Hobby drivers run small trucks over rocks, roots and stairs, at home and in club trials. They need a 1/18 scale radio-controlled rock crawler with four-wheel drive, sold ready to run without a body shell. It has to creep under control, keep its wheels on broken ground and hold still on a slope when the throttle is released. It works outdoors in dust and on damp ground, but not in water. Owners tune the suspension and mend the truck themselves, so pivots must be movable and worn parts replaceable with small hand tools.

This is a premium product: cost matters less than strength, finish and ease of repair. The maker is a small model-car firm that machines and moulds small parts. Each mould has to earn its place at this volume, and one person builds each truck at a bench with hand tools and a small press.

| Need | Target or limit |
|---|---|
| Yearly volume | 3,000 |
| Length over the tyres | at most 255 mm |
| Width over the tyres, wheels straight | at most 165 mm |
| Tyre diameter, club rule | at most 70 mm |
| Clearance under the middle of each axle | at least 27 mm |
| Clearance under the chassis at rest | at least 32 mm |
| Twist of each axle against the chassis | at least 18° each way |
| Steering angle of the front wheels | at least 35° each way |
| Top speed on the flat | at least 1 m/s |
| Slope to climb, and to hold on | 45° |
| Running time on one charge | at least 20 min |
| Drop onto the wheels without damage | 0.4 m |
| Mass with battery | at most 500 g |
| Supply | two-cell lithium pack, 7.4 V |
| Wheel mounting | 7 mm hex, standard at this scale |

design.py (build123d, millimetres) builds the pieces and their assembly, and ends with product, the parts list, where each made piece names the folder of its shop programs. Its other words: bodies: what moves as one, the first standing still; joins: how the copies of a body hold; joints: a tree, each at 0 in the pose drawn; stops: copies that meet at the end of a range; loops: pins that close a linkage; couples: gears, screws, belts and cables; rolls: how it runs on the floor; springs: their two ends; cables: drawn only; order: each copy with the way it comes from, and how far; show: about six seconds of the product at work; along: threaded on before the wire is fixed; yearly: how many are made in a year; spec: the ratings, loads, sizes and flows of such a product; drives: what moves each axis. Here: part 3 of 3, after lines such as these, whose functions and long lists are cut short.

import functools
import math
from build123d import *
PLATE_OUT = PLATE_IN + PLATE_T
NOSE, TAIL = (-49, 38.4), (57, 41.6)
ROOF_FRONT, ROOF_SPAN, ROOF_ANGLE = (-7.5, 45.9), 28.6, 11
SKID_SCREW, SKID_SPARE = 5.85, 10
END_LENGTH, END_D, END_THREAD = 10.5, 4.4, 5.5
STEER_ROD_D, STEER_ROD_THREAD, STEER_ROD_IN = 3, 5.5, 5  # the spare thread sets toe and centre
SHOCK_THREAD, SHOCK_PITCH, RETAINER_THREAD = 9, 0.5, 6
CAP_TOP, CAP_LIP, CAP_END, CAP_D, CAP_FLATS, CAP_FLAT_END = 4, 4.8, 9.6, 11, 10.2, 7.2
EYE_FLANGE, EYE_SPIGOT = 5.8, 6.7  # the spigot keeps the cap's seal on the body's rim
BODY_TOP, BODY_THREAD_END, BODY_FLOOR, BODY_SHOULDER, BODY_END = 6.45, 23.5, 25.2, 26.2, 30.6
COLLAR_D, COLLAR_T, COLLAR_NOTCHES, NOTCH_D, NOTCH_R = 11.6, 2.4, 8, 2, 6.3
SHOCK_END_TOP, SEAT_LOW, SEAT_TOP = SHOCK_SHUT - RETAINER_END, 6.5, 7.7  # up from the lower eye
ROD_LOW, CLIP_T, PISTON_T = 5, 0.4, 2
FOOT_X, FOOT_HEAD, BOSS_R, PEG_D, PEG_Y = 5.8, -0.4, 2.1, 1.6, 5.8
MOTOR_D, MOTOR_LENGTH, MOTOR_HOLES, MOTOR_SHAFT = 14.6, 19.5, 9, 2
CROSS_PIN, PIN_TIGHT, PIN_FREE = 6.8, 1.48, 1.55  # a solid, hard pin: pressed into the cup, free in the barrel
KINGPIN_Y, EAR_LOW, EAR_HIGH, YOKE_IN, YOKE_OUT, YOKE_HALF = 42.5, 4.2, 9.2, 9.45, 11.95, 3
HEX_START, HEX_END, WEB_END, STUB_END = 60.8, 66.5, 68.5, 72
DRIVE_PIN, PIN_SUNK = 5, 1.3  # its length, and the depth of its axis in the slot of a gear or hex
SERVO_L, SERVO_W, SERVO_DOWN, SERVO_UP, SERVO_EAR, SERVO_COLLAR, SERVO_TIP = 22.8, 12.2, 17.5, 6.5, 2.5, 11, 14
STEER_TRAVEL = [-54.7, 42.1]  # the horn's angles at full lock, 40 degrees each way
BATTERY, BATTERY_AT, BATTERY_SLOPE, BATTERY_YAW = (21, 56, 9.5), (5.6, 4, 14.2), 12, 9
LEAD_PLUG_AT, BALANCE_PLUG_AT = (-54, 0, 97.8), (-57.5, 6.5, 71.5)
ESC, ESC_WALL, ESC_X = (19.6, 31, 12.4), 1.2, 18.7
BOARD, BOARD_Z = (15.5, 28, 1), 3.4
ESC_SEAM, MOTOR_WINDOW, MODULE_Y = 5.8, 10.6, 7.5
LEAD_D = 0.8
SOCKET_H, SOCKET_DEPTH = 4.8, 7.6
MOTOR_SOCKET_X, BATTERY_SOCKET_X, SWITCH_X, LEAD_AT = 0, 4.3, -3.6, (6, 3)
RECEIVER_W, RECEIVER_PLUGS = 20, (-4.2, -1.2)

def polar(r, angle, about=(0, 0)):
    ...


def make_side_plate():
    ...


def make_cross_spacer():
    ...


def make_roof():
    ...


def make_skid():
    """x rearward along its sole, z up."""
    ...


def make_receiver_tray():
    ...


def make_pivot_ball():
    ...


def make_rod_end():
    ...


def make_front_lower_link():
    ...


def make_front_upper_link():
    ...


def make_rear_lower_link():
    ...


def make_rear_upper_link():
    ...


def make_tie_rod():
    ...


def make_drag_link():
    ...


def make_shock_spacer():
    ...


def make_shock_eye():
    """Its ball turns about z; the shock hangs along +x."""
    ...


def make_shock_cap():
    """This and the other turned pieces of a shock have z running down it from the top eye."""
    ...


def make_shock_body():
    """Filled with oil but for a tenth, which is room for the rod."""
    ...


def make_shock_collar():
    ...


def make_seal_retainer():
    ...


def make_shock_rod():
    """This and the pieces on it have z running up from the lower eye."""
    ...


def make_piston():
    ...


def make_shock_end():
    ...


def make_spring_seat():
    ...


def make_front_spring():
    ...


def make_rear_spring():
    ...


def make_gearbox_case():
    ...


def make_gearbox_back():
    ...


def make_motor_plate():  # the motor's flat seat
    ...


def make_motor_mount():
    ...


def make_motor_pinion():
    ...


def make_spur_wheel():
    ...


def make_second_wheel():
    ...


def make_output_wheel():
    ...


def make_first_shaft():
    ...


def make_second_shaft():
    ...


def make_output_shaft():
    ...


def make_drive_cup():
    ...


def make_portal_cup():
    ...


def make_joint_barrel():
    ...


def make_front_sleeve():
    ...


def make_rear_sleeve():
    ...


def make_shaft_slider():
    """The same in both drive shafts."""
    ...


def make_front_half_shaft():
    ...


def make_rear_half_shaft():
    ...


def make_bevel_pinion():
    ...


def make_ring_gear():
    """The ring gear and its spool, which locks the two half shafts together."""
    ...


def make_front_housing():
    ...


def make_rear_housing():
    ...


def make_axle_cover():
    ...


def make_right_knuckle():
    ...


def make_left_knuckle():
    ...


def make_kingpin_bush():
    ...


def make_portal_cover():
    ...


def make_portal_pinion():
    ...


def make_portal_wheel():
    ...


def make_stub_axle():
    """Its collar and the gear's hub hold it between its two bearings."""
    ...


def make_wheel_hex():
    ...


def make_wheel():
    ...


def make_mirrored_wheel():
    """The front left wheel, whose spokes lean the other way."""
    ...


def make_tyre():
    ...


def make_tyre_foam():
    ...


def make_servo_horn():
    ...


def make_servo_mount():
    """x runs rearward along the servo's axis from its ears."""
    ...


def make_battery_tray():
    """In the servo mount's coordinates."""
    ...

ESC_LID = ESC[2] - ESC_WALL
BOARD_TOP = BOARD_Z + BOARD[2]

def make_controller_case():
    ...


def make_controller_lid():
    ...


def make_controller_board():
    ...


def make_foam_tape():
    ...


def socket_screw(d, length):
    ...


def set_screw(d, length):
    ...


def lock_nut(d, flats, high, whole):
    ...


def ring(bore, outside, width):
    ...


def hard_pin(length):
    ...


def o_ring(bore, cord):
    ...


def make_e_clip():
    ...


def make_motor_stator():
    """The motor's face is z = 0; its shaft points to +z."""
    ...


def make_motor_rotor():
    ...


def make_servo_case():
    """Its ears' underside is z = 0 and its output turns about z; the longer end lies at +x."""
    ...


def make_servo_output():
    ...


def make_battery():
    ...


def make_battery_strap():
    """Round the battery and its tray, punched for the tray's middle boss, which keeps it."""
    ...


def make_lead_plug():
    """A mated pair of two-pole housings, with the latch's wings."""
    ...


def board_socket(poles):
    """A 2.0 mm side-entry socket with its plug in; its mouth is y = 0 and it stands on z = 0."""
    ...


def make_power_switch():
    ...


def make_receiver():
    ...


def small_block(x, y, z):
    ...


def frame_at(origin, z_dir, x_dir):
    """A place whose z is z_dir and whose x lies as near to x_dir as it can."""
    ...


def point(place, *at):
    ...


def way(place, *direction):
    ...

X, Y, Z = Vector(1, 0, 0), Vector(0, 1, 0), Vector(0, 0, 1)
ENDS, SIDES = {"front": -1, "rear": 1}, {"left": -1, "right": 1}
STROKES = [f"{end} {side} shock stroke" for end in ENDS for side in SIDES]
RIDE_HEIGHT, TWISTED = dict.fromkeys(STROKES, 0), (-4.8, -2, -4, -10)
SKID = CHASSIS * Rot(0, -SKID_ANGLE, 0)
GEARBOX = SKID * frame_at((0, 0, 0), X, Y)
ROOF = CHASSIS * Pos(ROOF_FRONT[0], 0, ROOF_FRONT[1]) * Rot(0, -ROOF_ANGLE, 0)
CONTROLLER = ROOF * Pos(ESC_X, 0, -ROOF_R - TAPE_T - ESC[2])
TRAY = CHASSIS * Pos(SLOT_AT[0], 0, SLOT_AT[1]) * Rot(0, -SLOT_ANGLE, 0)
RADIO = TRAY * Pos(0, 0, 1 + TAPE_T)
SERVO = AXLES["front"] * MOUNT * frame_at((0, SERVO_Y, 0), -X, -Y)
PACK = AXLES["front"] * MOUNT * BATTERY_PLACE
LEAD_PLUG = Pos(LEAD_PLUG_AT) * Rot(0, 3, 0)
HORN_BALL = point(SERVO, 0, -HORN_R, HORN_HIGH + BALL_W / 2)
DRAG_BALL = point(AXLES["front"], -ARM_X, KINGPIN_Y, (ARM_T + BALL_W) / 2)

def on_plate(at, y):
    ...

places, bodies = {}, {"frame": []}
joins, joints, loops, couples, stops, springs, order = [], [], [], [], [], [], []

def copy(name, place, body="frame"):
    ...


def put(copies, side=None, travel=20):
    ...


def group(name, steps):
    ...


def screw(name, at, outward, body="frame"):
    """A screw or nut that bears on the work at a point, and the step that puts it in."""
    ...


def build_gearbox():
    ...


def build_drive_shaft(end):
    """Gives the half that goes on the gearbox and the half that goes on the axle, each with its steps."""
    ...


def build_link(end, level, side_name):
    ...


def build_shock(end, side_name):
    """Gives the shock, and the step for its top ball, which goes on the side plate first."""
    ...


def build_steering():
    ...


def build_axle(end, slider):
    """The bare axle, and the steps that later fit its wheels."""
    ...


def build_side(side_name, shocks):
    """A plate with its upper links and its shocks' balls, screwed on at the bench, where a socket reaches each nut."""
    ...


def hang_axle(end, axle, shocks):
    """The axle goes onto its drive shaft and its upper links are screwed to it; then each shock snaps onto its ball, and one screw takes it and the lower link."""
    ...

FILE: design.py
def build_controller():
    up, deck = way(CONTROLLER, 0, 0, 1), CONTROLLER * Pos(0, 0, BOARD_TOP)
    board, edge = copy("Controller board", CONTROLLER * Pos(0, 0, BOARD_Z)), BOARD[1] / 2
    parts = [copy("Motor socket", deck * Pos(MOTOR_SOCKET_X, -edge, 0)), copy("Battery socket", deck * Pos(BATTERY_SOCKET_X, edge, 0) * Rot(0, 0, 180)),
             copy("Power switch", deck * Pos(SWITCH_X, edge, 0) * Rot(0, 0, 180))]
    case, lid = copy("Controller case", CONTROLLER), copy("Controller lid", CONTROLLER)
    tape, roof = copy("Foam tape", CONTROLLER * Pos(0, 0, ESC[2])), copy("Roof", ROOF * Rot(90, 0, 0))
    module = copy("Wireless module", CONTROLLER * Pos(-ESC[0] / 2, MODULE_Y, 4.2) * Rot(0, -90, 0))
    joins.extend([*([part, board, "solder"] for part in parts), [lid, case, "snap"], [tape, lid, "glue"], [tape, roof, "glue"], [module, case, "glue"]])  # the tape is sticky on both sides
    return group("controller", [put(case), put(group("board", [put(board), put(parts, up)]), up), put(lid, up), put(module, way(CONTROLLER, -1, 0, 0)), put(tape, up), put(roof, up)])


def build_receiver():
    up = way(TRAY, 0, 0, 1)
    tray, tape, receiver = copy("Receiver tray", TRAY), copy("Foam tape", TRAY * Pos(2.9, 0, 1)), copy("Receiver", RADIO)
    plugs = [copy("Servo plug", RADIO * Pos(x, 0, 3)) for x in RECEIVER_PLUGS]
    joins.extend([[tape, tray, "glue"], [tape, receiver, "glue"], *([plug, receiver, "press"] for plug in plugs)])  # their spring contacts grip the pins, and they pull out by hand
    return group("receiver", [put(tray), put(tape, up), put(receiver, up), put(plugs, up)])


def build_truck():
    shafts = {end: build_drive_shaft(end) for end in ENDS}
    gearbox, below = build_gearbox(), way(SKID, 0, 0, -1)
    centre = group("gearbox on its skid", [
        put(gearbox), *(step for (half, side, grub, flat), _ in shafts.values() for step in (put(half, side, 8), put(grub, flat, 3))),
        put(copy("Skid", SKID), below), *(screw("Plastic screw 2x8", point(SKID, 0, y, FOOT_HEAD), below) for y in (-FOOT_X, FOOT_X))])
    posts = [NOSE, TAIL, ROOF_FRONT, polar(ROOF_SPAN, ROOF_ANGLE, ROOF_FRONT)]
    lower = {(end, name): build_link(end, "lower", name) for end in ENDS for name in SIDES}
    shocks = {(end, name): build_shock(end, name) for end in ENDS for name in SIDES}

    def lower_links(name):
        side = SIDES[name]
        return [step for end in ENDS for step in (put(lower[end, name], below), screw("Bright plastic screw 2x16", point(SKID, ENDS[end] * SKID_SCREW, side * PLATE_OUT, 0), Y * side))]

    steps = [put(build_side("left", shocks)), put([copy("Cross spacer", frame_at(on_plate(at, 0), Y, X)) for at in posts[:2]], Y), put(build_controller(), Y),
             *(screw("Screw M2x6", on_plate(at, -PLATE_OUT), -Y) for at in posts), put(build_receiver(), Y, 40), put(centre, Y, 45), *lower_links("left"),
             put(build_side("right", shocks), Y, 40), *(screw("Screw M2x6", on_plate(at, PLATE_OUT), Y) for at in posts), *lower_links("right")]
    last = []
    for end in ENDS:
        axle, wheels = build_axle(end, shafts[end][1])
        steps, last = steps + hang_axle(end, axle, shocks), last + wheels
    steps += build_steering()
    battery, strap = copy("Battery", PACK, "front axle"), copy("Battery strap", PACK, "front axle")
    joins.append([strap, battery, "tie"])  # it closes by hook and loop, and goes over the tray's boss before the tray is screwed down
    steps += [put(battery, way(PACK, 0, 0, 1)), {"put": [strap], "in_place": "wound"}, put(copy("Lead plug", LEAD_PLUG), Z),
              put(copy("Balance plug", frame_at(BALANCE_PLUG_AT, X, Y)), Z, 40), *last]
    order.extend(steps)


build_truck()

# Supply: the 2S pack gives 7.4 V and up to 12 A, through the keyed lead plug and the battery socket, to the board's 10 A fuse.
#   Behind the fuse a diode shorts a reversed pack, and a shunt and a divider give the processor the current and the voltage:
#   it holds the motor to 8 A, to 5 A after five seconds, and stops it under 6.4 V.
#   A 45 degree climb draws 1.2 A and the tyres slip at 1.7 A, so only a jammed wheel draws more: the motor would overheat
#   if that lasted, and the processor stops it after twenty seconds over 3 A.
#   7.4 V rail: three half bridges of 12 A switches, with gate drivers, feed the motor (5 A rated, 8 A peak) by the three phase wires.
#   They lose 3.6 W at 8 A and 1.4 W at 5 A, 39 J in the longest jam; the processor's own sensor stops them when the board reaches 90 C.
#   The 2.0 mm PH plugs are rated for 2 A steady, which covers driving but not a jam.
#   5 V rail: the board's step-down regulator, 2 A, feeds the receiver by the throttle lead, the wireless module by its lead,
#   and from the receiver the servo (1.2 A stalled) by the servo lead, which also carries its pulse.
#   The motor is sensorless; the bridges brake it, and feed it 1 A to hold it at rest. The switch stops the regulator and the processor; the low sides are then held off.
cables = []


def cable(d, colour, first_way, last_way, on_axle_points, on_frame_points):
    """A wire through points, the first of which ride on the front axle."""
    at = [Vector(p) for p in (*on_axle_points, *on_frame_points)]
    ways = [Vector(first_way), *((b - a).normalized() + (c - b).normalized() for a, b, c in zip(at, at[1:], at[2:])), Vector(last_way)]
    cables.append({"d": d, "finish": f"{colour} plastic",
                   "through": [["front axle" if k < len(on_axle_points) else "frame", p, w.normalized()] for k, (p, w) in enumerate(zip(at, ways))]})


def beside(points, *shift):
    return [Vector(p) + Vector(*shift) for p in points]


def twisted(points, k, r=0.7, lay=14):
    """Points on the k-th of three wires that are laid round a path, four to a turn."""
    path, across, strand = Edge.make_spline(points), Z, []
    steps = round(4 * path.length / lay)
    for n in range(steps + 1):
        along = path.tangent_at(n / steps)
        across = (across - along * across.dot(along)).normalized()
        strand.append(path.position_at(n / steps) + across.rotate(Axis((0, 0, 0), along), 90 * n + 120 * k) * r)
    return strand

def wire_truck():
    along, socket = way(LEAD_PLUG, 1, 0, 0), BOARD_TOP + SOCKET_H / 2
    for colour, k, sag in (("red", -1, [(-34, 6, 95), (-22, 17, 92.5), (-9, 23.5, 86), (1, 23, 83)]), ("black", 1, [(-36, 6, 97), (-26, 20, 91), (-15, 25.5, 80), (-2, 24, 79)])):
        cable(1.7, colour, (0.35, 0, 1), along, [point(PACK, -7 - k * 1.1, 2 - BATTERY[1] / 2, BATTERY[2] / 2 - 0.3)], [(-82 - k * 0.7, -14, 92 + k * 0.7), (-72, -5, 96.8 + k), point(LEAD_PLUG, -7.8, 0, k)])
        cable(1.7, colour, along, -Y, [], [point(LEAD_PLUG, 7.8, 0, k), *sag, point(CONTROLLER, BATTERY_SOCKET_X - k, BOARD[1] / 2 + 1.4, socket)])
    for k, colour in enumerate(("black", "blue", "red")):  # balance lead
        cable(1.3, colour, (1, 0.2, -0.3), X, [point(PACK, BATTERY[0] / 2 - 0.3, 2 - BATTERY[1] / 2, 2 - 1.4 * k)], beside([(-67, -14, 76.5), (-64, 2, 73.5), Vector(BALANCE_PLUG_AT) + Z * 1.4], 0, 0, -1.4 * k))
    bundle = [point(CONTROLLER, 12, -16, 3), point(CONTROLLER, 11, -7, -2.6), *(point(GEARBOX, *at) for at in ((7.5, 28, 19), (8, 29, 8), (6, 36, 0), (6, 37, -8)))]
    for k in (-1, 0, 1):  # phase wires
        cable(1.1, "black", -Y, way(GEARBOX, -1, 0, 0), [], [
            point(CONTROLLER, MOTOR_SOCKET_X + 2 * k, -BOARD[1] / 2 - 1.4, socket), point(CONTROLLER, 5 + k, -21 + k * 1.2, socket),
            *twisted(bundle, k), point(GEARBOX, 0.4, 35.5 + 1.2 * k, -14)])
    up = way(RADIO, 0, 0, 1)
    for k, colour in enumerate(("brown", "red", "yellow"), -1):  # servo lead
        run = beside([(-60, 12, 64), (-42, 14, 69), (-25, 14, 71), (-8, 13.5, 68), (6, 8, 67.5)], 0, 0, -k)
        cable(1, colour, Y, -up, [point(SERVO, -SERVO_W / 2, -k, -13.5), (-72, 9, 60.5 - k)],
              [*run, *beside([(11, -4, 67.5), (13.5, -13.5, 72), (15.5, -14, 83), (13, -8, 93)], k, 0, 0), point(RADIO, RECEIVER_PLUGS[0], 2.54 * k, 17)])
    way_out = [(LEAD_AT[0], BOARD_TOP, 1.27), (LEAD_AT[0] + 0.3, 9, 1), (ESC[0] / 2 - 1.6, ESC_LID - LEAD_D / 2, 1), (ESC[0] / 2 - 0.6, ESC_LID - LEAD_D / 2, 1), (ESC[0] / 2 + 0.4, ESC_LID - LEAD_D / 2, 1)]
    for k, colour in enumerate(("black", "red", "yellow"), -1):  # throttle lead, and the wireless module's
        rear, front = ([point(CONTROLLER, side * x, LEAD_AT[1] + pitch * k, z) for x, z, pitch in way_out] for side in (1, -1))
        cable(LEAD_D, colour, way(CONTROLLER, 0, 0, 1), -up, [], [*rear, (13, 6 + k, 93), (15, 4 + k, 97.6), point(RADIO, RECEIVER_PLUGS[1], 2.54 * k, 17)])
        cable(LEAD_D, colour, way(CONTROLLER, 0, 0, 1), way(CONTROLLER, 0, 0, -1), [], [*front, *(point(CONTROLLER, x, LEAD_AT[1] + k, z) for x, z in ((-11.4, 9.8), (-11, 8.2)))])


wire_truck()

MOTOR = "brushless outrunner motor 1212, 3450 KV, 7.4 V 5 A, 8 A at peak, knurled shaft 2"
STEERING_SERVO = "hobby servo micro 14 g, metal gears, 0.39 N m, 5 V"


def made(folder, material, finish, **more):
    return {"folder": folder, "material": material, "finish": finish, **more}


def plastic_screw(d, length, finish="blackened steel"):
    return {"bought": f"socket head thread-forming screw for plastics {d} x {length}", "material": "steel", "finish": finish,
            "threads": [{"male": True, "d": d, "pitch": -0.4, "from": [0, 0, 0], "to": [0, 0, -length]}]}


def thread(male, d, pitch, start, end):
    return {"male": male, "d": d, "pitch": pitch, "from": [0, 0, start], "to": [0, 0, end]}


def rod_threads(span):
    tip = span / 2 - END_LENGTH + STEER_ROD_IN
    return [thread(True, 2.5, 0.45, side * (tip - STEER_ROD_THREAD), side * tip) for side in (-1, 1)]


def pose(seconds, steer=0, travels=(0, 0, 0, 0)):
    return {"move": {"front spool": 540, "steer": steer, **dict(zip(STROKES, travels))}, "seconds": seconds}


def copies(name, piece):
    return [place * piece for place in places[name]]


if __name__ == "__main__":
    assembly = Compound(children=[
        *copies("Side plate", make_side_plate()),  # Side plate
        *copies("Cross spacer", make_cross_spacer()),  # Cross spacer
        *copies("Roof", make_roof()),  # Roof
        *copies("Skid", make_skid()),  # Skid
        *copies("Receiver tray", make_receiver_tray()),  # Receiver tray
        *copies("Pivot ball", make_pivot_ball()),  # Pivot ball
        *copies("Rod end", make_rod_end()),  # Rod end
        *copies("Front lower link", make_front_lower_link()),  # Front lower link
        *copies("Front upper link", make_front_upper_link()),  # Front upper link
        *copies("Rear lower link", make_rear_lower_link()),  # Rear lower link
        *copies("Rear upper link", make_rear_upper_link()),  # Rear upper link
        *copies("Tie rod", make_tie_rod()),  # Tie rod
        *copies("Drag link", make_drag_link()),  # Drag link
        *copies("Shock spacer", make_shock_spacer()),  # Shock spacer
        *copies("Shock eye", make_shock_eye()),  # Shock eye
        *copies("Shock cap", make_shock_cap()),  # Shock cap
        *copies("Shock body", make_shock_body()),  # Shock body
        *copies("Shock collar", make_shock_collar()),  # Shock collar
        *copies("Seal retainer", make_seal_retainer()),  # Seal retainer
        *copies("Shock rod", make_shock_rod()),  # Shock rod
        *copies("Piston", make_piston()),  # Piston
        *copies("Shock end", make_shock_end()),  # Shock end
        *copies("Spring seat", make_spring_seat()),  # Spring seat
        *copies("Front spring", make_front_spring()),  # Front spring
        *copies("Rear spring", make_rear_spring()),  # Rear spring
        *copies("Gearbox case", make_gearbox_case()),  # Gearbox case
        *copies("Gearbox back", make_gearbox_back()),  # Gearbox back
        *copies("Motor mount", make_motor_mount()),  # Motor mount
        *copies("Motor plate", make_motor_plate()),  # Motor plate
        *copies("Motor pinion", make_motor_pinion()),  # Motor pinion
        *copies("Spur wheel", make_spur_wheel()),  # Spur wheel
        *copies("Second wheel", make_second_wheel()),  # Second wheel
        *copies("Output wheel", make_output_wheel()),  # Output wheel
        *copies("First shaft", make_first_shaft()),  # First shaft
        *copies("Second shaft", make_second_shaft()),  # Second shaft
        *copies("Output shaft", make_output_shaft()),  # Output shaft
        *copies("Drive cup", make_drive_cup()),  # Drive cup
        *copies("Portal cup", make_portal_cup()),  # Portal cup
        *copies("Joint barrel", make_joint_barrel()),  # Joint barrel
        *copies("Front sleeve", make_front_sleeve()),  # Front sleeve
        *copies("Rear sleeve", make_rear_sleeve()),  # Rear sleeve
        *copies("Shaft slider", make_shaft_slider()),  # Shaft slider
        *copies("Front half shaft", make_front_half_shaft()),  # Front half shaft
        *copies("Rear half shaft", make_rear_half_shaft()),  # Rear half shaft
        *copies("Bevel pinion", make_bevel_pinion()),  # Bevel pinion
        *copies("Ring gear", make_ring_gear()),  # Ring gear
        *copies("Front housing", make_front_housing()),  # Front housing
        *copies("Rear housing", make_rear_housing()),  # Rear housing
        *copies("Axle cover", make_axle_cover()),  # Axle cover
        *copies("Right knuckle", make_right_knuckle()),  # Right knuckle
        *copies("Left knuckle", make_left_knuckle()),  # Left knuckle
        *copies("Kingpin bush", make_kingpin_bush()),  # Kingpin bush
        *copies("Portal cover", make_portal_cover()),  # Portal cover
        *copies("Portal pinion", make_portal_pinion()),  # Portal pinion
        *copies("Portal wheel", make_portal_wheel()),  # Portal wheel
        *copies("Stub axle", make_stub_axle()),  # Stub axle
        *copies("Wheel hex", make_wheel_hex()),  # Wheel hex
        *copies("Wheel", make_wheel()),  # Wheel
        *copies("Mirrored wheel", make_mirrored_wheel()),  # Mirrored wheel
        *copies("Tyre", make_tyre()),  # Tyre
        *copies("Tyre foam", make_tyre_foam()),  # Tyre foam
        *copies("Servo horn", make_servo_horn()),  # Servo horn
        *copies("Servo mount", make_servo_mount()),  # Servo mount
        *copies("Battery tray", make_battery_tray()),  # Battery tray
        *copies("Controller case", make_controller_case()),  # Controller case
        *copies("Controller lid", make_controller_lid()),  # Controller lid
        *copies("Controller board", make_controller_board()),  # Controller board
        *copies("Foam tape", make_foam_tape()),  # Foam tape
        *copies("Screw M1.6x6", socket_screw(1.6, 6)),  # Screw M1.6x6
        *copies("Screw M2x5", socket_screw(2, 5)),  # Screw M2x5
        *copies("Screw M2x6", socket_screw(2, 6)),  # Screw M2x6
        *copies("Screw M2x10", socket_screw(2, 10)),  # Screw M2x10
        *copies("Screw M2x12", socket_screw(2, 12)),  # Screw M2x12
        *copies("Screw M2x16", socket_screw(2, 16)),  # Screw M2x16
        *copies("Screw M2x20", socket_screw(2, 20)),  # Screw M2x20
        *copies("Plastic screw 1.6x8", socket_screw(1.6, 8)),  # Plastic screw 1.6x8
        *copies("Plastic screw 1.6x10", socket_screw(1.6, 10)),  # Plastic screw 1.6x10
        *copies("Plastic screw 2x6", socket_screw(2, 6)),  # Plastic screw 2x6
        *copies("Plastic screw 2x8", socket_screw(2, 8)),  # Plastic screw 2x8
        *copies("Plastic screw 2x10", socket_screw(2, 10)),  # Plastic screw 2x10
        *copies("Plastic screw 2x16", socket_screw(2, 16)),  # Plastic screw 2x16
        *copies("Plastic screw 2x20", socket_screw(2, 20)),  # Plastic screw 2x20
        *copies("Bright plastic screw 2x16", socket_screw(2, 16)),  # Bright plastic screw 2x16
        *copies("Set screw M2x2.5", set_screw(2, 2.5)),  # Set screw M2x2.5
        *copies("Stud M2.5x10", set_screw(2.5, 10)),  # Stud M2.5x10
        *copies("Lock nut M2", lock_nut(2, 4, 1.6, 2.2)),  # Lock nut M2
        *copies("Lock nut M2.5", lock_nut(2.5, 5, 2, 2.75)),  # Lock nut M2.5
        *copies("Drive pin", hard_pin(DRIVE_PIN)),  # Drive pin
        *copies("Cross pin", hard_pin(CROSS_PIN)),  # Cross pin
        *copies("E-clip", make_e_clip()),  # E-clip
        *copies("Rod seal", o_ring(2, 1)),  # Rod seal
        *copies("Cap seal", o_ring(6.8, 0.8)),  # Cap seal
        *copies("MR63 outer ring", ring(5, 6, 2.5)),  # MR63 outer ring
        *copies("MR63 inner ring", ring(3, 4.9, 2.5)),  # MR63 inner ring
        *copies("Sealed MR63 outer ring", ring(5, 6, 2.5)),  # Sealed MR63 outer ring
        *copies("Sealed MR63 inner ring", ring(3, 4.9, 2.5)),  # Sealed MR63 inner ring
        *copies("683 outer ring", ring(5.8, 7, 3)),  # 683 outer ring
        *copies("683 inner ring", ring(3, 5.7, 3)),  # 683 inner ring
        *copies("684 outer ring", ring(7.8, 9, 4)),  # 684 outer ring
        *copies("684 inner ring", ring(4, 7.7, 4)),  # 684 inner ring
        *copies("MR106 outer ring", ring(8.6, 10, 3)),  # MR106 outer ring
        *copies("MR106 inner ring", ring(6, 8.5, 3)),  # MR106 inner ring
        *copies("Motor stator", make_motor_stator()),  # Motor stator
        *copies("Motor rotor", make_motor_rotor()),  # Motor rotor
        *copies("Servo case", make_servo_case()),  # Servo case
        *copies("Servo output", make_servo_output()),  # Servo output
        *copies("Battery", make_battery()),  # Battery
        *copies("Battery strap", make_battery_strap()),  # Battery strap
        *copies("Lead plug", make_lead_plug()),  # Lead plug
        *copies("Balance plug", small_block(4.5, 7.8, 6.8)),  # Balance plug
        *copies("Motor socket", board_socket(3)),  # Motor socket
        *copies("Battery socket", board_socket(2)),  # Battery socket
        *copies("Power switch", make_power_switch()),  # Power switch
        *copies("Wireless module", small_block(8, 12, 2)),  # Wireless module
        *copies("Receiver", make_receiver()),  # Receiver
        *copies("Servo plug", small_block(2.6, 8, 14)),  # Servo plug
    ])

product = {
    "name": "1/18 scale RC rock crawler",
    "yearly": 3000,
    "pieces": {
        "Side plate": made("side_plate", "aluminium 6061-T6", "#a50f1c anodised"),
        "Cross spacer": made("cross_spacer", "aluminium 6061-T6", "aluminium"),
        "Roof": made("roof", "aluminium 6063-T6", "aluminium"),
        "Skid": made("skid", "PA6", "black plastic"),
        "Receiver tray": made("receiver_tray", "PA6", "black plastic"),
        "Pivot ball": made("pivot_ball", "stainless steel 303", "stainless steel"),
        "Rod end": made("rod_end", "PA6", "black plastic", threads=[{"male": False, "d": 2.5, "pitch": 0.45, "from": [END_LENGTH - END_THREAD, 0, 0], "to": [END_LENGTH, 0, 0]}]),
        "Front lower link": made("front_lower_link", "stainless steel 304", "polished stainless steel"),
        "Front upper link": made("front_upper_link", "stainless steel 304", "polished stainless steel"),
        "Rear lower link": made("rear_lower_link", "stainless steel 304", "polished stainless steel"),
        "Rear upper link": made("rear_upper_link", "stainless steel 304", "polished stainless steel"),
        "Tie rod": made("tie_rod", "stainless steel 303", "stainless steel", threads=[*rod_threads(2 * KINGPIN_Y)]),
        "Drag link": made("drag_link", "stainless steel 303", "stainless steel", threads=[*rod_threads((HORN_BALL - DRAG_BALL).length)]),
        "Shock spacer": made("shock_spacer", "aluminium 6061-T6", "aluminium"),
        "Shock eye": made("shock_eye", "PA6", "black plastic"),
        "Shock cap": made("shock_cap", "aluminium 6061-T6", "#c81e2d anodised", threads=[thread(False, SHOCK_THREAD, SHOCK_PITCH, EYE_FLANGE, CAP_END)]),
        "Shock body": made("shock_body", "aluminium 6061-T6", "black anodised", threads=[thread(True, SHOCK_THREAD, SHOCK_PITCH, BODY_TOP, BODY_THREAD_END), thread(True, RETAINER_THREAD, SHOCK_PITCH, BODY_SHOULDER + 1, BODY_END - 1.4)]),
        "Shock collar": made("shock_collar", "aluminium 6061-T6", "#c81e2d anodised", threads=[thread(False, SHOCK_THREAD, SHOCK_PITCH, 0, COLLAR_T)]),
        "Seal retainer": made("seal_retainer", "aluminium 6061-T6", "black anodised", threads=[thread(False, RETAINER_THREAD, SHOCK_PITCH, BODY_SHOULDER + 0.1, BODY_END - 0.9)]),
        "Shock rod": made("shock_rod", "stainless steel 303", "polished stainless steel", threads=[thread(True, 2, 0.4, ROD_LOW, SHOCK_END_TOP)]),
        "Piston": made("piston", "acetal (POM)", "white plastic"),
        "Shock end": made("shock_end", "PA6", "black plastic", threads=[{"male": False, "d": 2, "pitch": 0.4, "from": [ROD_LOW, 0, 0], "to": [SHOCK_END_TOP, 0, 0]}]),
        "Spring seat": made("spring_seat", "PA6", "black plastic"),
        "Front spring": made("front_spring", "stainless steel 304", "blackened steel"),
        "Rear spring": made("rear_spring", "stainless steel 304", "blackened steel"),
        "Gearbox case": made("gearbox_case", "PA6-GF30", "black plastic"),
        "Gearbox back": made("gearbox_back", "PA6-GF30", "black plastic"),
        "Motor mount": made("motor_mount", "PA6-GF30", "black plastic"),
        "Motor plate": made("motor_plate", "aluminium 5052-H32", "aluminium"),
        "Motor pinion": made("motor_pinion", "steel C45", "steel"),
        "Spur wheel": made("spur_wheel", "brass C360", "brass"),
        "Second wheel": made("second_wheel", "steel C45", "steel"),
        "Output wheel": made("output_wheel", "steel C45", "steel"),
        "First shaft": made("first_shaft", "alloy steel 42CrMo4", "steel"),
        "Second shaft": made("second_shaft", "alloy steel 42CrMo4", "steel"),
        "Output shaft": made("output_shaft", "alloy steel 42CrMo4", "steel"),
        "Drive cup": made("drive_cup", "alloy steel 42CrMo4", "blackened steel"),
        "Portal cup": made("portal_cup", "alloy steel 42CrMo4", "blackened steel"),
        "Joint barrel": made("joint_barrel", "alloy steel 42CrMo4", "steel"),
        "Front sleeve": made("front_sleeve", "alloy steel 42CrMo4", "blackened steel"),
        "Rear sleeve": made("rear_sleeve", "alloy steel 42CrMo4", "blackened steel"),
        "Shaft slider": made("shaft_slider", "alloy steel 42CrMo4", "blackened steel"),
        "Front half shaft": made("front_half_shaft", "alloy steel 42CrMo4", "blackened steel"),
        "Rear half shaft": made("rear_half_shaft", "alloy steel 42CrMo4", "blackened steel"),
        "Bevel pinion": made("bevel_pinion", "alloy steel 42CrMo4", "steel"),
        "Ring gear": made("ring_gear", "alloy steel 42CrMo4", "steel"),
        "Front housing": made("front_housing", "PA6-GF30", "black plastic"),
        "Rear housing": made("rear_housing", "PA6-GF30", "black plastic"),
        "Axle cover": made("axle_cover", "PA6-GF30", "black plastic"),
        "Right knuckle": made("right_knuckle", "PA6-GF30", "black plastic"),
        "Left knuckle": made("left_knuckle", "PA6-GF30", "black plastic"),
        "Kingpin bush": made("kingpin_bush", "brass C360", "brass"),
        "Portal cover": made("portal_cover", "PA6-GF30", "black plastic"),
        "Portal pinion": made("portal_pinion", "alloy steel 42CrMo4", "steel"),
        "Portal wheel": made("portal_wheel", "alloy steel 42CrMo4", "steel"),
        "Stub axle": made("stub_axle", "alloy steel 42CrMo4", "blackened steel", threads=[thread(True, 2.5, 0.45, WEB_END - 0.9, STUB_END)]),
        "Wheel hex": made("wheel_hex", "sintered steel", "blackened steel"),
        "Wheel": made("wheel", "PA6", "black plastic"),
        "Mirrored wheel": made("mirrored_wheel", "PA6", "black plastic"),
        "Tyre": made("tyre", "rubber NR", "black rubber"),
        "Tyre foam": made("tyre_foam", "foam", "grey foam"),
        "Servo horn": made("servo_horn", "PA6-GF30", "black plastic"),
        "Servo mount": made("servo_mount", "PA6-GF30", "black plastic"),
        "Battery tray": made("battery_tray", "PA6", "black plastic"),
        "Controller case": made("controller_case", "ABS", "black plastic"),
        "Controller lid": made("controller_lid", "ABS", "black plastic"),
        "Controller board": made("controller_board", "FR4", "green"),
        "Foam tape": made("foam_tape", "foam", "grey foam"),
        # black screws are class 12.9; set screws, studs and screws in tapped metal go in with thread locker
        "Screw M1.6x6": {"bought": "ISO4762 M1.6x6", "finish": "stainless steel"},
        "Screw M2x5": {"bought": "ISO4762 M2x5", "finish": "stainless steel"},
        "Screw M2x6": {"bought": "ISO4762 M2x6", "finish": "stainless steel"},
        "Screw M2x10": {"bought": "ISO4762 M2x10", "finish": "stainless steel"},
        "Screw M2x12": {"bought": "ISO4762 M2x12", "finish": "blackened steel"},
        "Screw M2x16": {"bought": "ISO4762 M2x16", "finish": "blackened steel"},
        "Screw M2x20": {"bought": "ISO4762 M2x20", "finish": "blackened steel"},
        "Plastic screw 1.6x8": plastic_screw(1.6, 8),
        "Plastic screw 1.6x10": plastic_screw(1.6, 10),
        "Plastic screw 2x6": plastic_screw(2, 6),
        "Plastic screw 2x8": plastic_screw(2, 8),
        "Plastic screw 2x10": plastic_screw(2, 10),
        "Plastic screw 2x16": plastic_screw(2, 16),
        "Plastic screw 2x20": plastic_screw(2, 20),
        "Bright plastic screw 2x16": plastic_screw(2, 16, "stainless steel"),
        "Set screw M2x2.5": {"bought": "ISO4026 M2x2.5"},
        "Stud M2.5x10": {"bought": "ISO4026 M2.5x10"},
        "Lock nut M2": {"bought": "ISO10511 M2"},
        "Lock nut M2.5": {"bought": "ISO10511 M2.5", "finish": "blackened steel"},
        "Drive pin": {"bought": "hardened dowel pin ISO 8734 1.5 x 5", "material": "steel", "finish": "steel"},
        "Cross pin": {"bought": "hardened needle roller DIN 5402 1.5 x 6.8, gauge 0/-2", "material": "bearing steel 100Cr6", "finish": "steel"},
        "E-clip": {"bought": "DIN6799 1.5"},
        "Rod seal": {"bought": "ORING 2x1", "material": "silicone"},
        "Cap seal": {"bought": "ORING 6.8x0.8", "material": "rubber NBR"},
        "MR63 outer ring": {"bought": "ball bearing MR63ZZ 3 x 6 x 2.5", "material": "steel", "finish": "steel", "grams": 0.18},
        "MR63 inner ring": {"bought": "ball bearing MR63ZZ 3 x 6 x 2.5", "material": "steel", "finish": "steel", "grams": 0.09},
        "Sealed MR63 outer ring": {"bought": "ball bearing MR63-2RS 3 x 6 x 2.5", "material": "steel", "finish": "steel", "grams": 0.18},
        "Sealed MR63 inner ring": {"bought": "ball bearing MR63-2RS 3 x 6 x 2.5", "material": "steel", "finish": "steel", "grams": 0.09},
        "683 outer ring": {"bought": "ball bearing 683-2RS 3 x 7 x 3", "material": "steel", "finish": "steel", "grams": 0.3},
        "683 inner ring": {"bought": "ball bearing 683-2RS 3 x 7 x 3", "material": "steel", "finish": "steel", "grams": 0.15},
        "684 outer ring": {"bought": "ball bearing 684ZZ 4 x 9 x 4", "material": "steel", "finish": "steel", "grams": 0.65},
        "684 inner ring": {"bought": "ball bearing 684ZZ 4 x 9 x 4", "material": "steel", "finish": "steel", "grams": 0.35},
        "MR106 outer ring": {"bought": "ball bearing MR106-2RS 6 x 10 x 3", "material": "steel", "finish": "steel", "grams": 0.45},
        "MR106 inner ring": {"bought": "ball bearing MR106-2RS 6 x 10 x 3", "material": "steel", "finish": "steel", "grams": 0.3},
        "Motor stator": {"bought": MOTOR, "material": "aluminium", "finish": "black anodised", "grams": 10,
                         "threads": [{"male": False, "d": 1.6, "pitch": 0.35, "from": [x, 0, 0], "to": [x, 0, -3]} for x in (-MOTOR_HOLES / 2, MOTOR_HOLES / 2)]},
        "Motor rotor": {"bought": MOTOR, "material": "steel", "finish": "#4a3c28 anodised", "grams": 7},
        "Servo case": {"bought": STEERING_SERVO, "material": "PA6-GF30", "finish": "black plastic", "grams": 13},
        "Servo output": {"bought": STEERING_SERVO, "material": "brass", "finish": "brass", "grams": 0.7,
                         "threads": [{"male": False, "d": 2, "pitch": 0.4, "from": [0, 0, SERVO_TIP], "to": [0, 0, SERVO_TIP - 4.2]}]},
        "Battery": {"bought": "lithium polymer battery pack 2S 7.4 V 600 mAh 20C with balance lead", "material": "lithium polymer", "finish": "#26302e plastic", "grams": 28},
        "Battery strap": {"bought": "hook-and-loop strap 20 x 100", "material": "fabric", "finish": "black fabric", "grams": 0.8},
        "Lead plug": {"bought": "two-pole battery plug and socket, PH 2.0 mm", "material": "PA6", "finish": "white plastic", "grams": 0.6},
        "Balance plug": {"bought": "three-pole balance plug, 2.0 mm", "material": "PA6", "finish": "white plastic", "grams": 0.2},
        "Motor socket": {"bought": "three-pole board socket with plug, PH 2.0 mm", "material": "PA6", "finish": "white plastic", "grams": 0.4},
        "Battery socket": {"bought": "two-pole board socket with plug, PH 2.0 mm", "material": "PA6", "finish": "white plastic", "grams": 0.3},
        "Power switch": {"bought": "side slide switch for boards, 12 V 0.3 A", "material": "steel", "finish": "nickel", "grams": 0.2},
        "Wireless module": {"bought": "Bluetooth set-up module 5 V", "material": "FR4", "finish": "light grey plastic", "grams": 0.5},
        "Receiver": {"bought": "2.4 GHz radio receiver with aerial and failsafe, 5 V", "material": "ABS", "finish": "#2b2a22 plastic", "grams": 6},
        "Servo plug": {"bought": "three-pin servo plug, 2.54 mm", "material": "PA6", "finish": "black plastic", "grams": 0.3},
    },
    "bodies": bodies,
    "joins": joins,
    "joints": joints,
    "loops": loops,
    "couples": couples,
    "stops": stops,
    "springs": springs,
    "cables": cables,
    "order": order,
    "rolls": {"along": [-1, 0, 0], "wheels": [["front left wheel", "Tyre-1"], ["front right wheel", "Tyre-2"]], "driven_by": "front left wheel"},  # all four wheels are driven and roll: the rear pair is geared to these through the shafts
    # the one motor drives both axles: its whole torque at 5 and 8 A, through 39.1:1 at 78%, is listed at the front spool
    "drives": [{"joint": "front spool", "by": ["Motor stator-1", "Motor rotor-1"], "rated": 0.42, "peak": 0.68, "speed": 3900},
               {"joint": "steer", "by": ["Servo case-1", "Servo output-1"], "rated": 0.13, "peak": 0.39, "speed": 500}],
    "show": [{**pose(2.8), "steady": True}, pose(0.6, STEER_TRAVEL[1]), pose(0.9, STEER_TRAVEL[0]), pose(0.5),
             pose(0.9, travels=TWISTED), pose(0.6, STEER_TRAVEL[1], TWISTED), pose(0.9, STEER_TRAVEL[0], TWISTED), pose(0.9)],
    "spec": {"size": [230, 148, None], "grams": 415, "volts": 7.4},
}
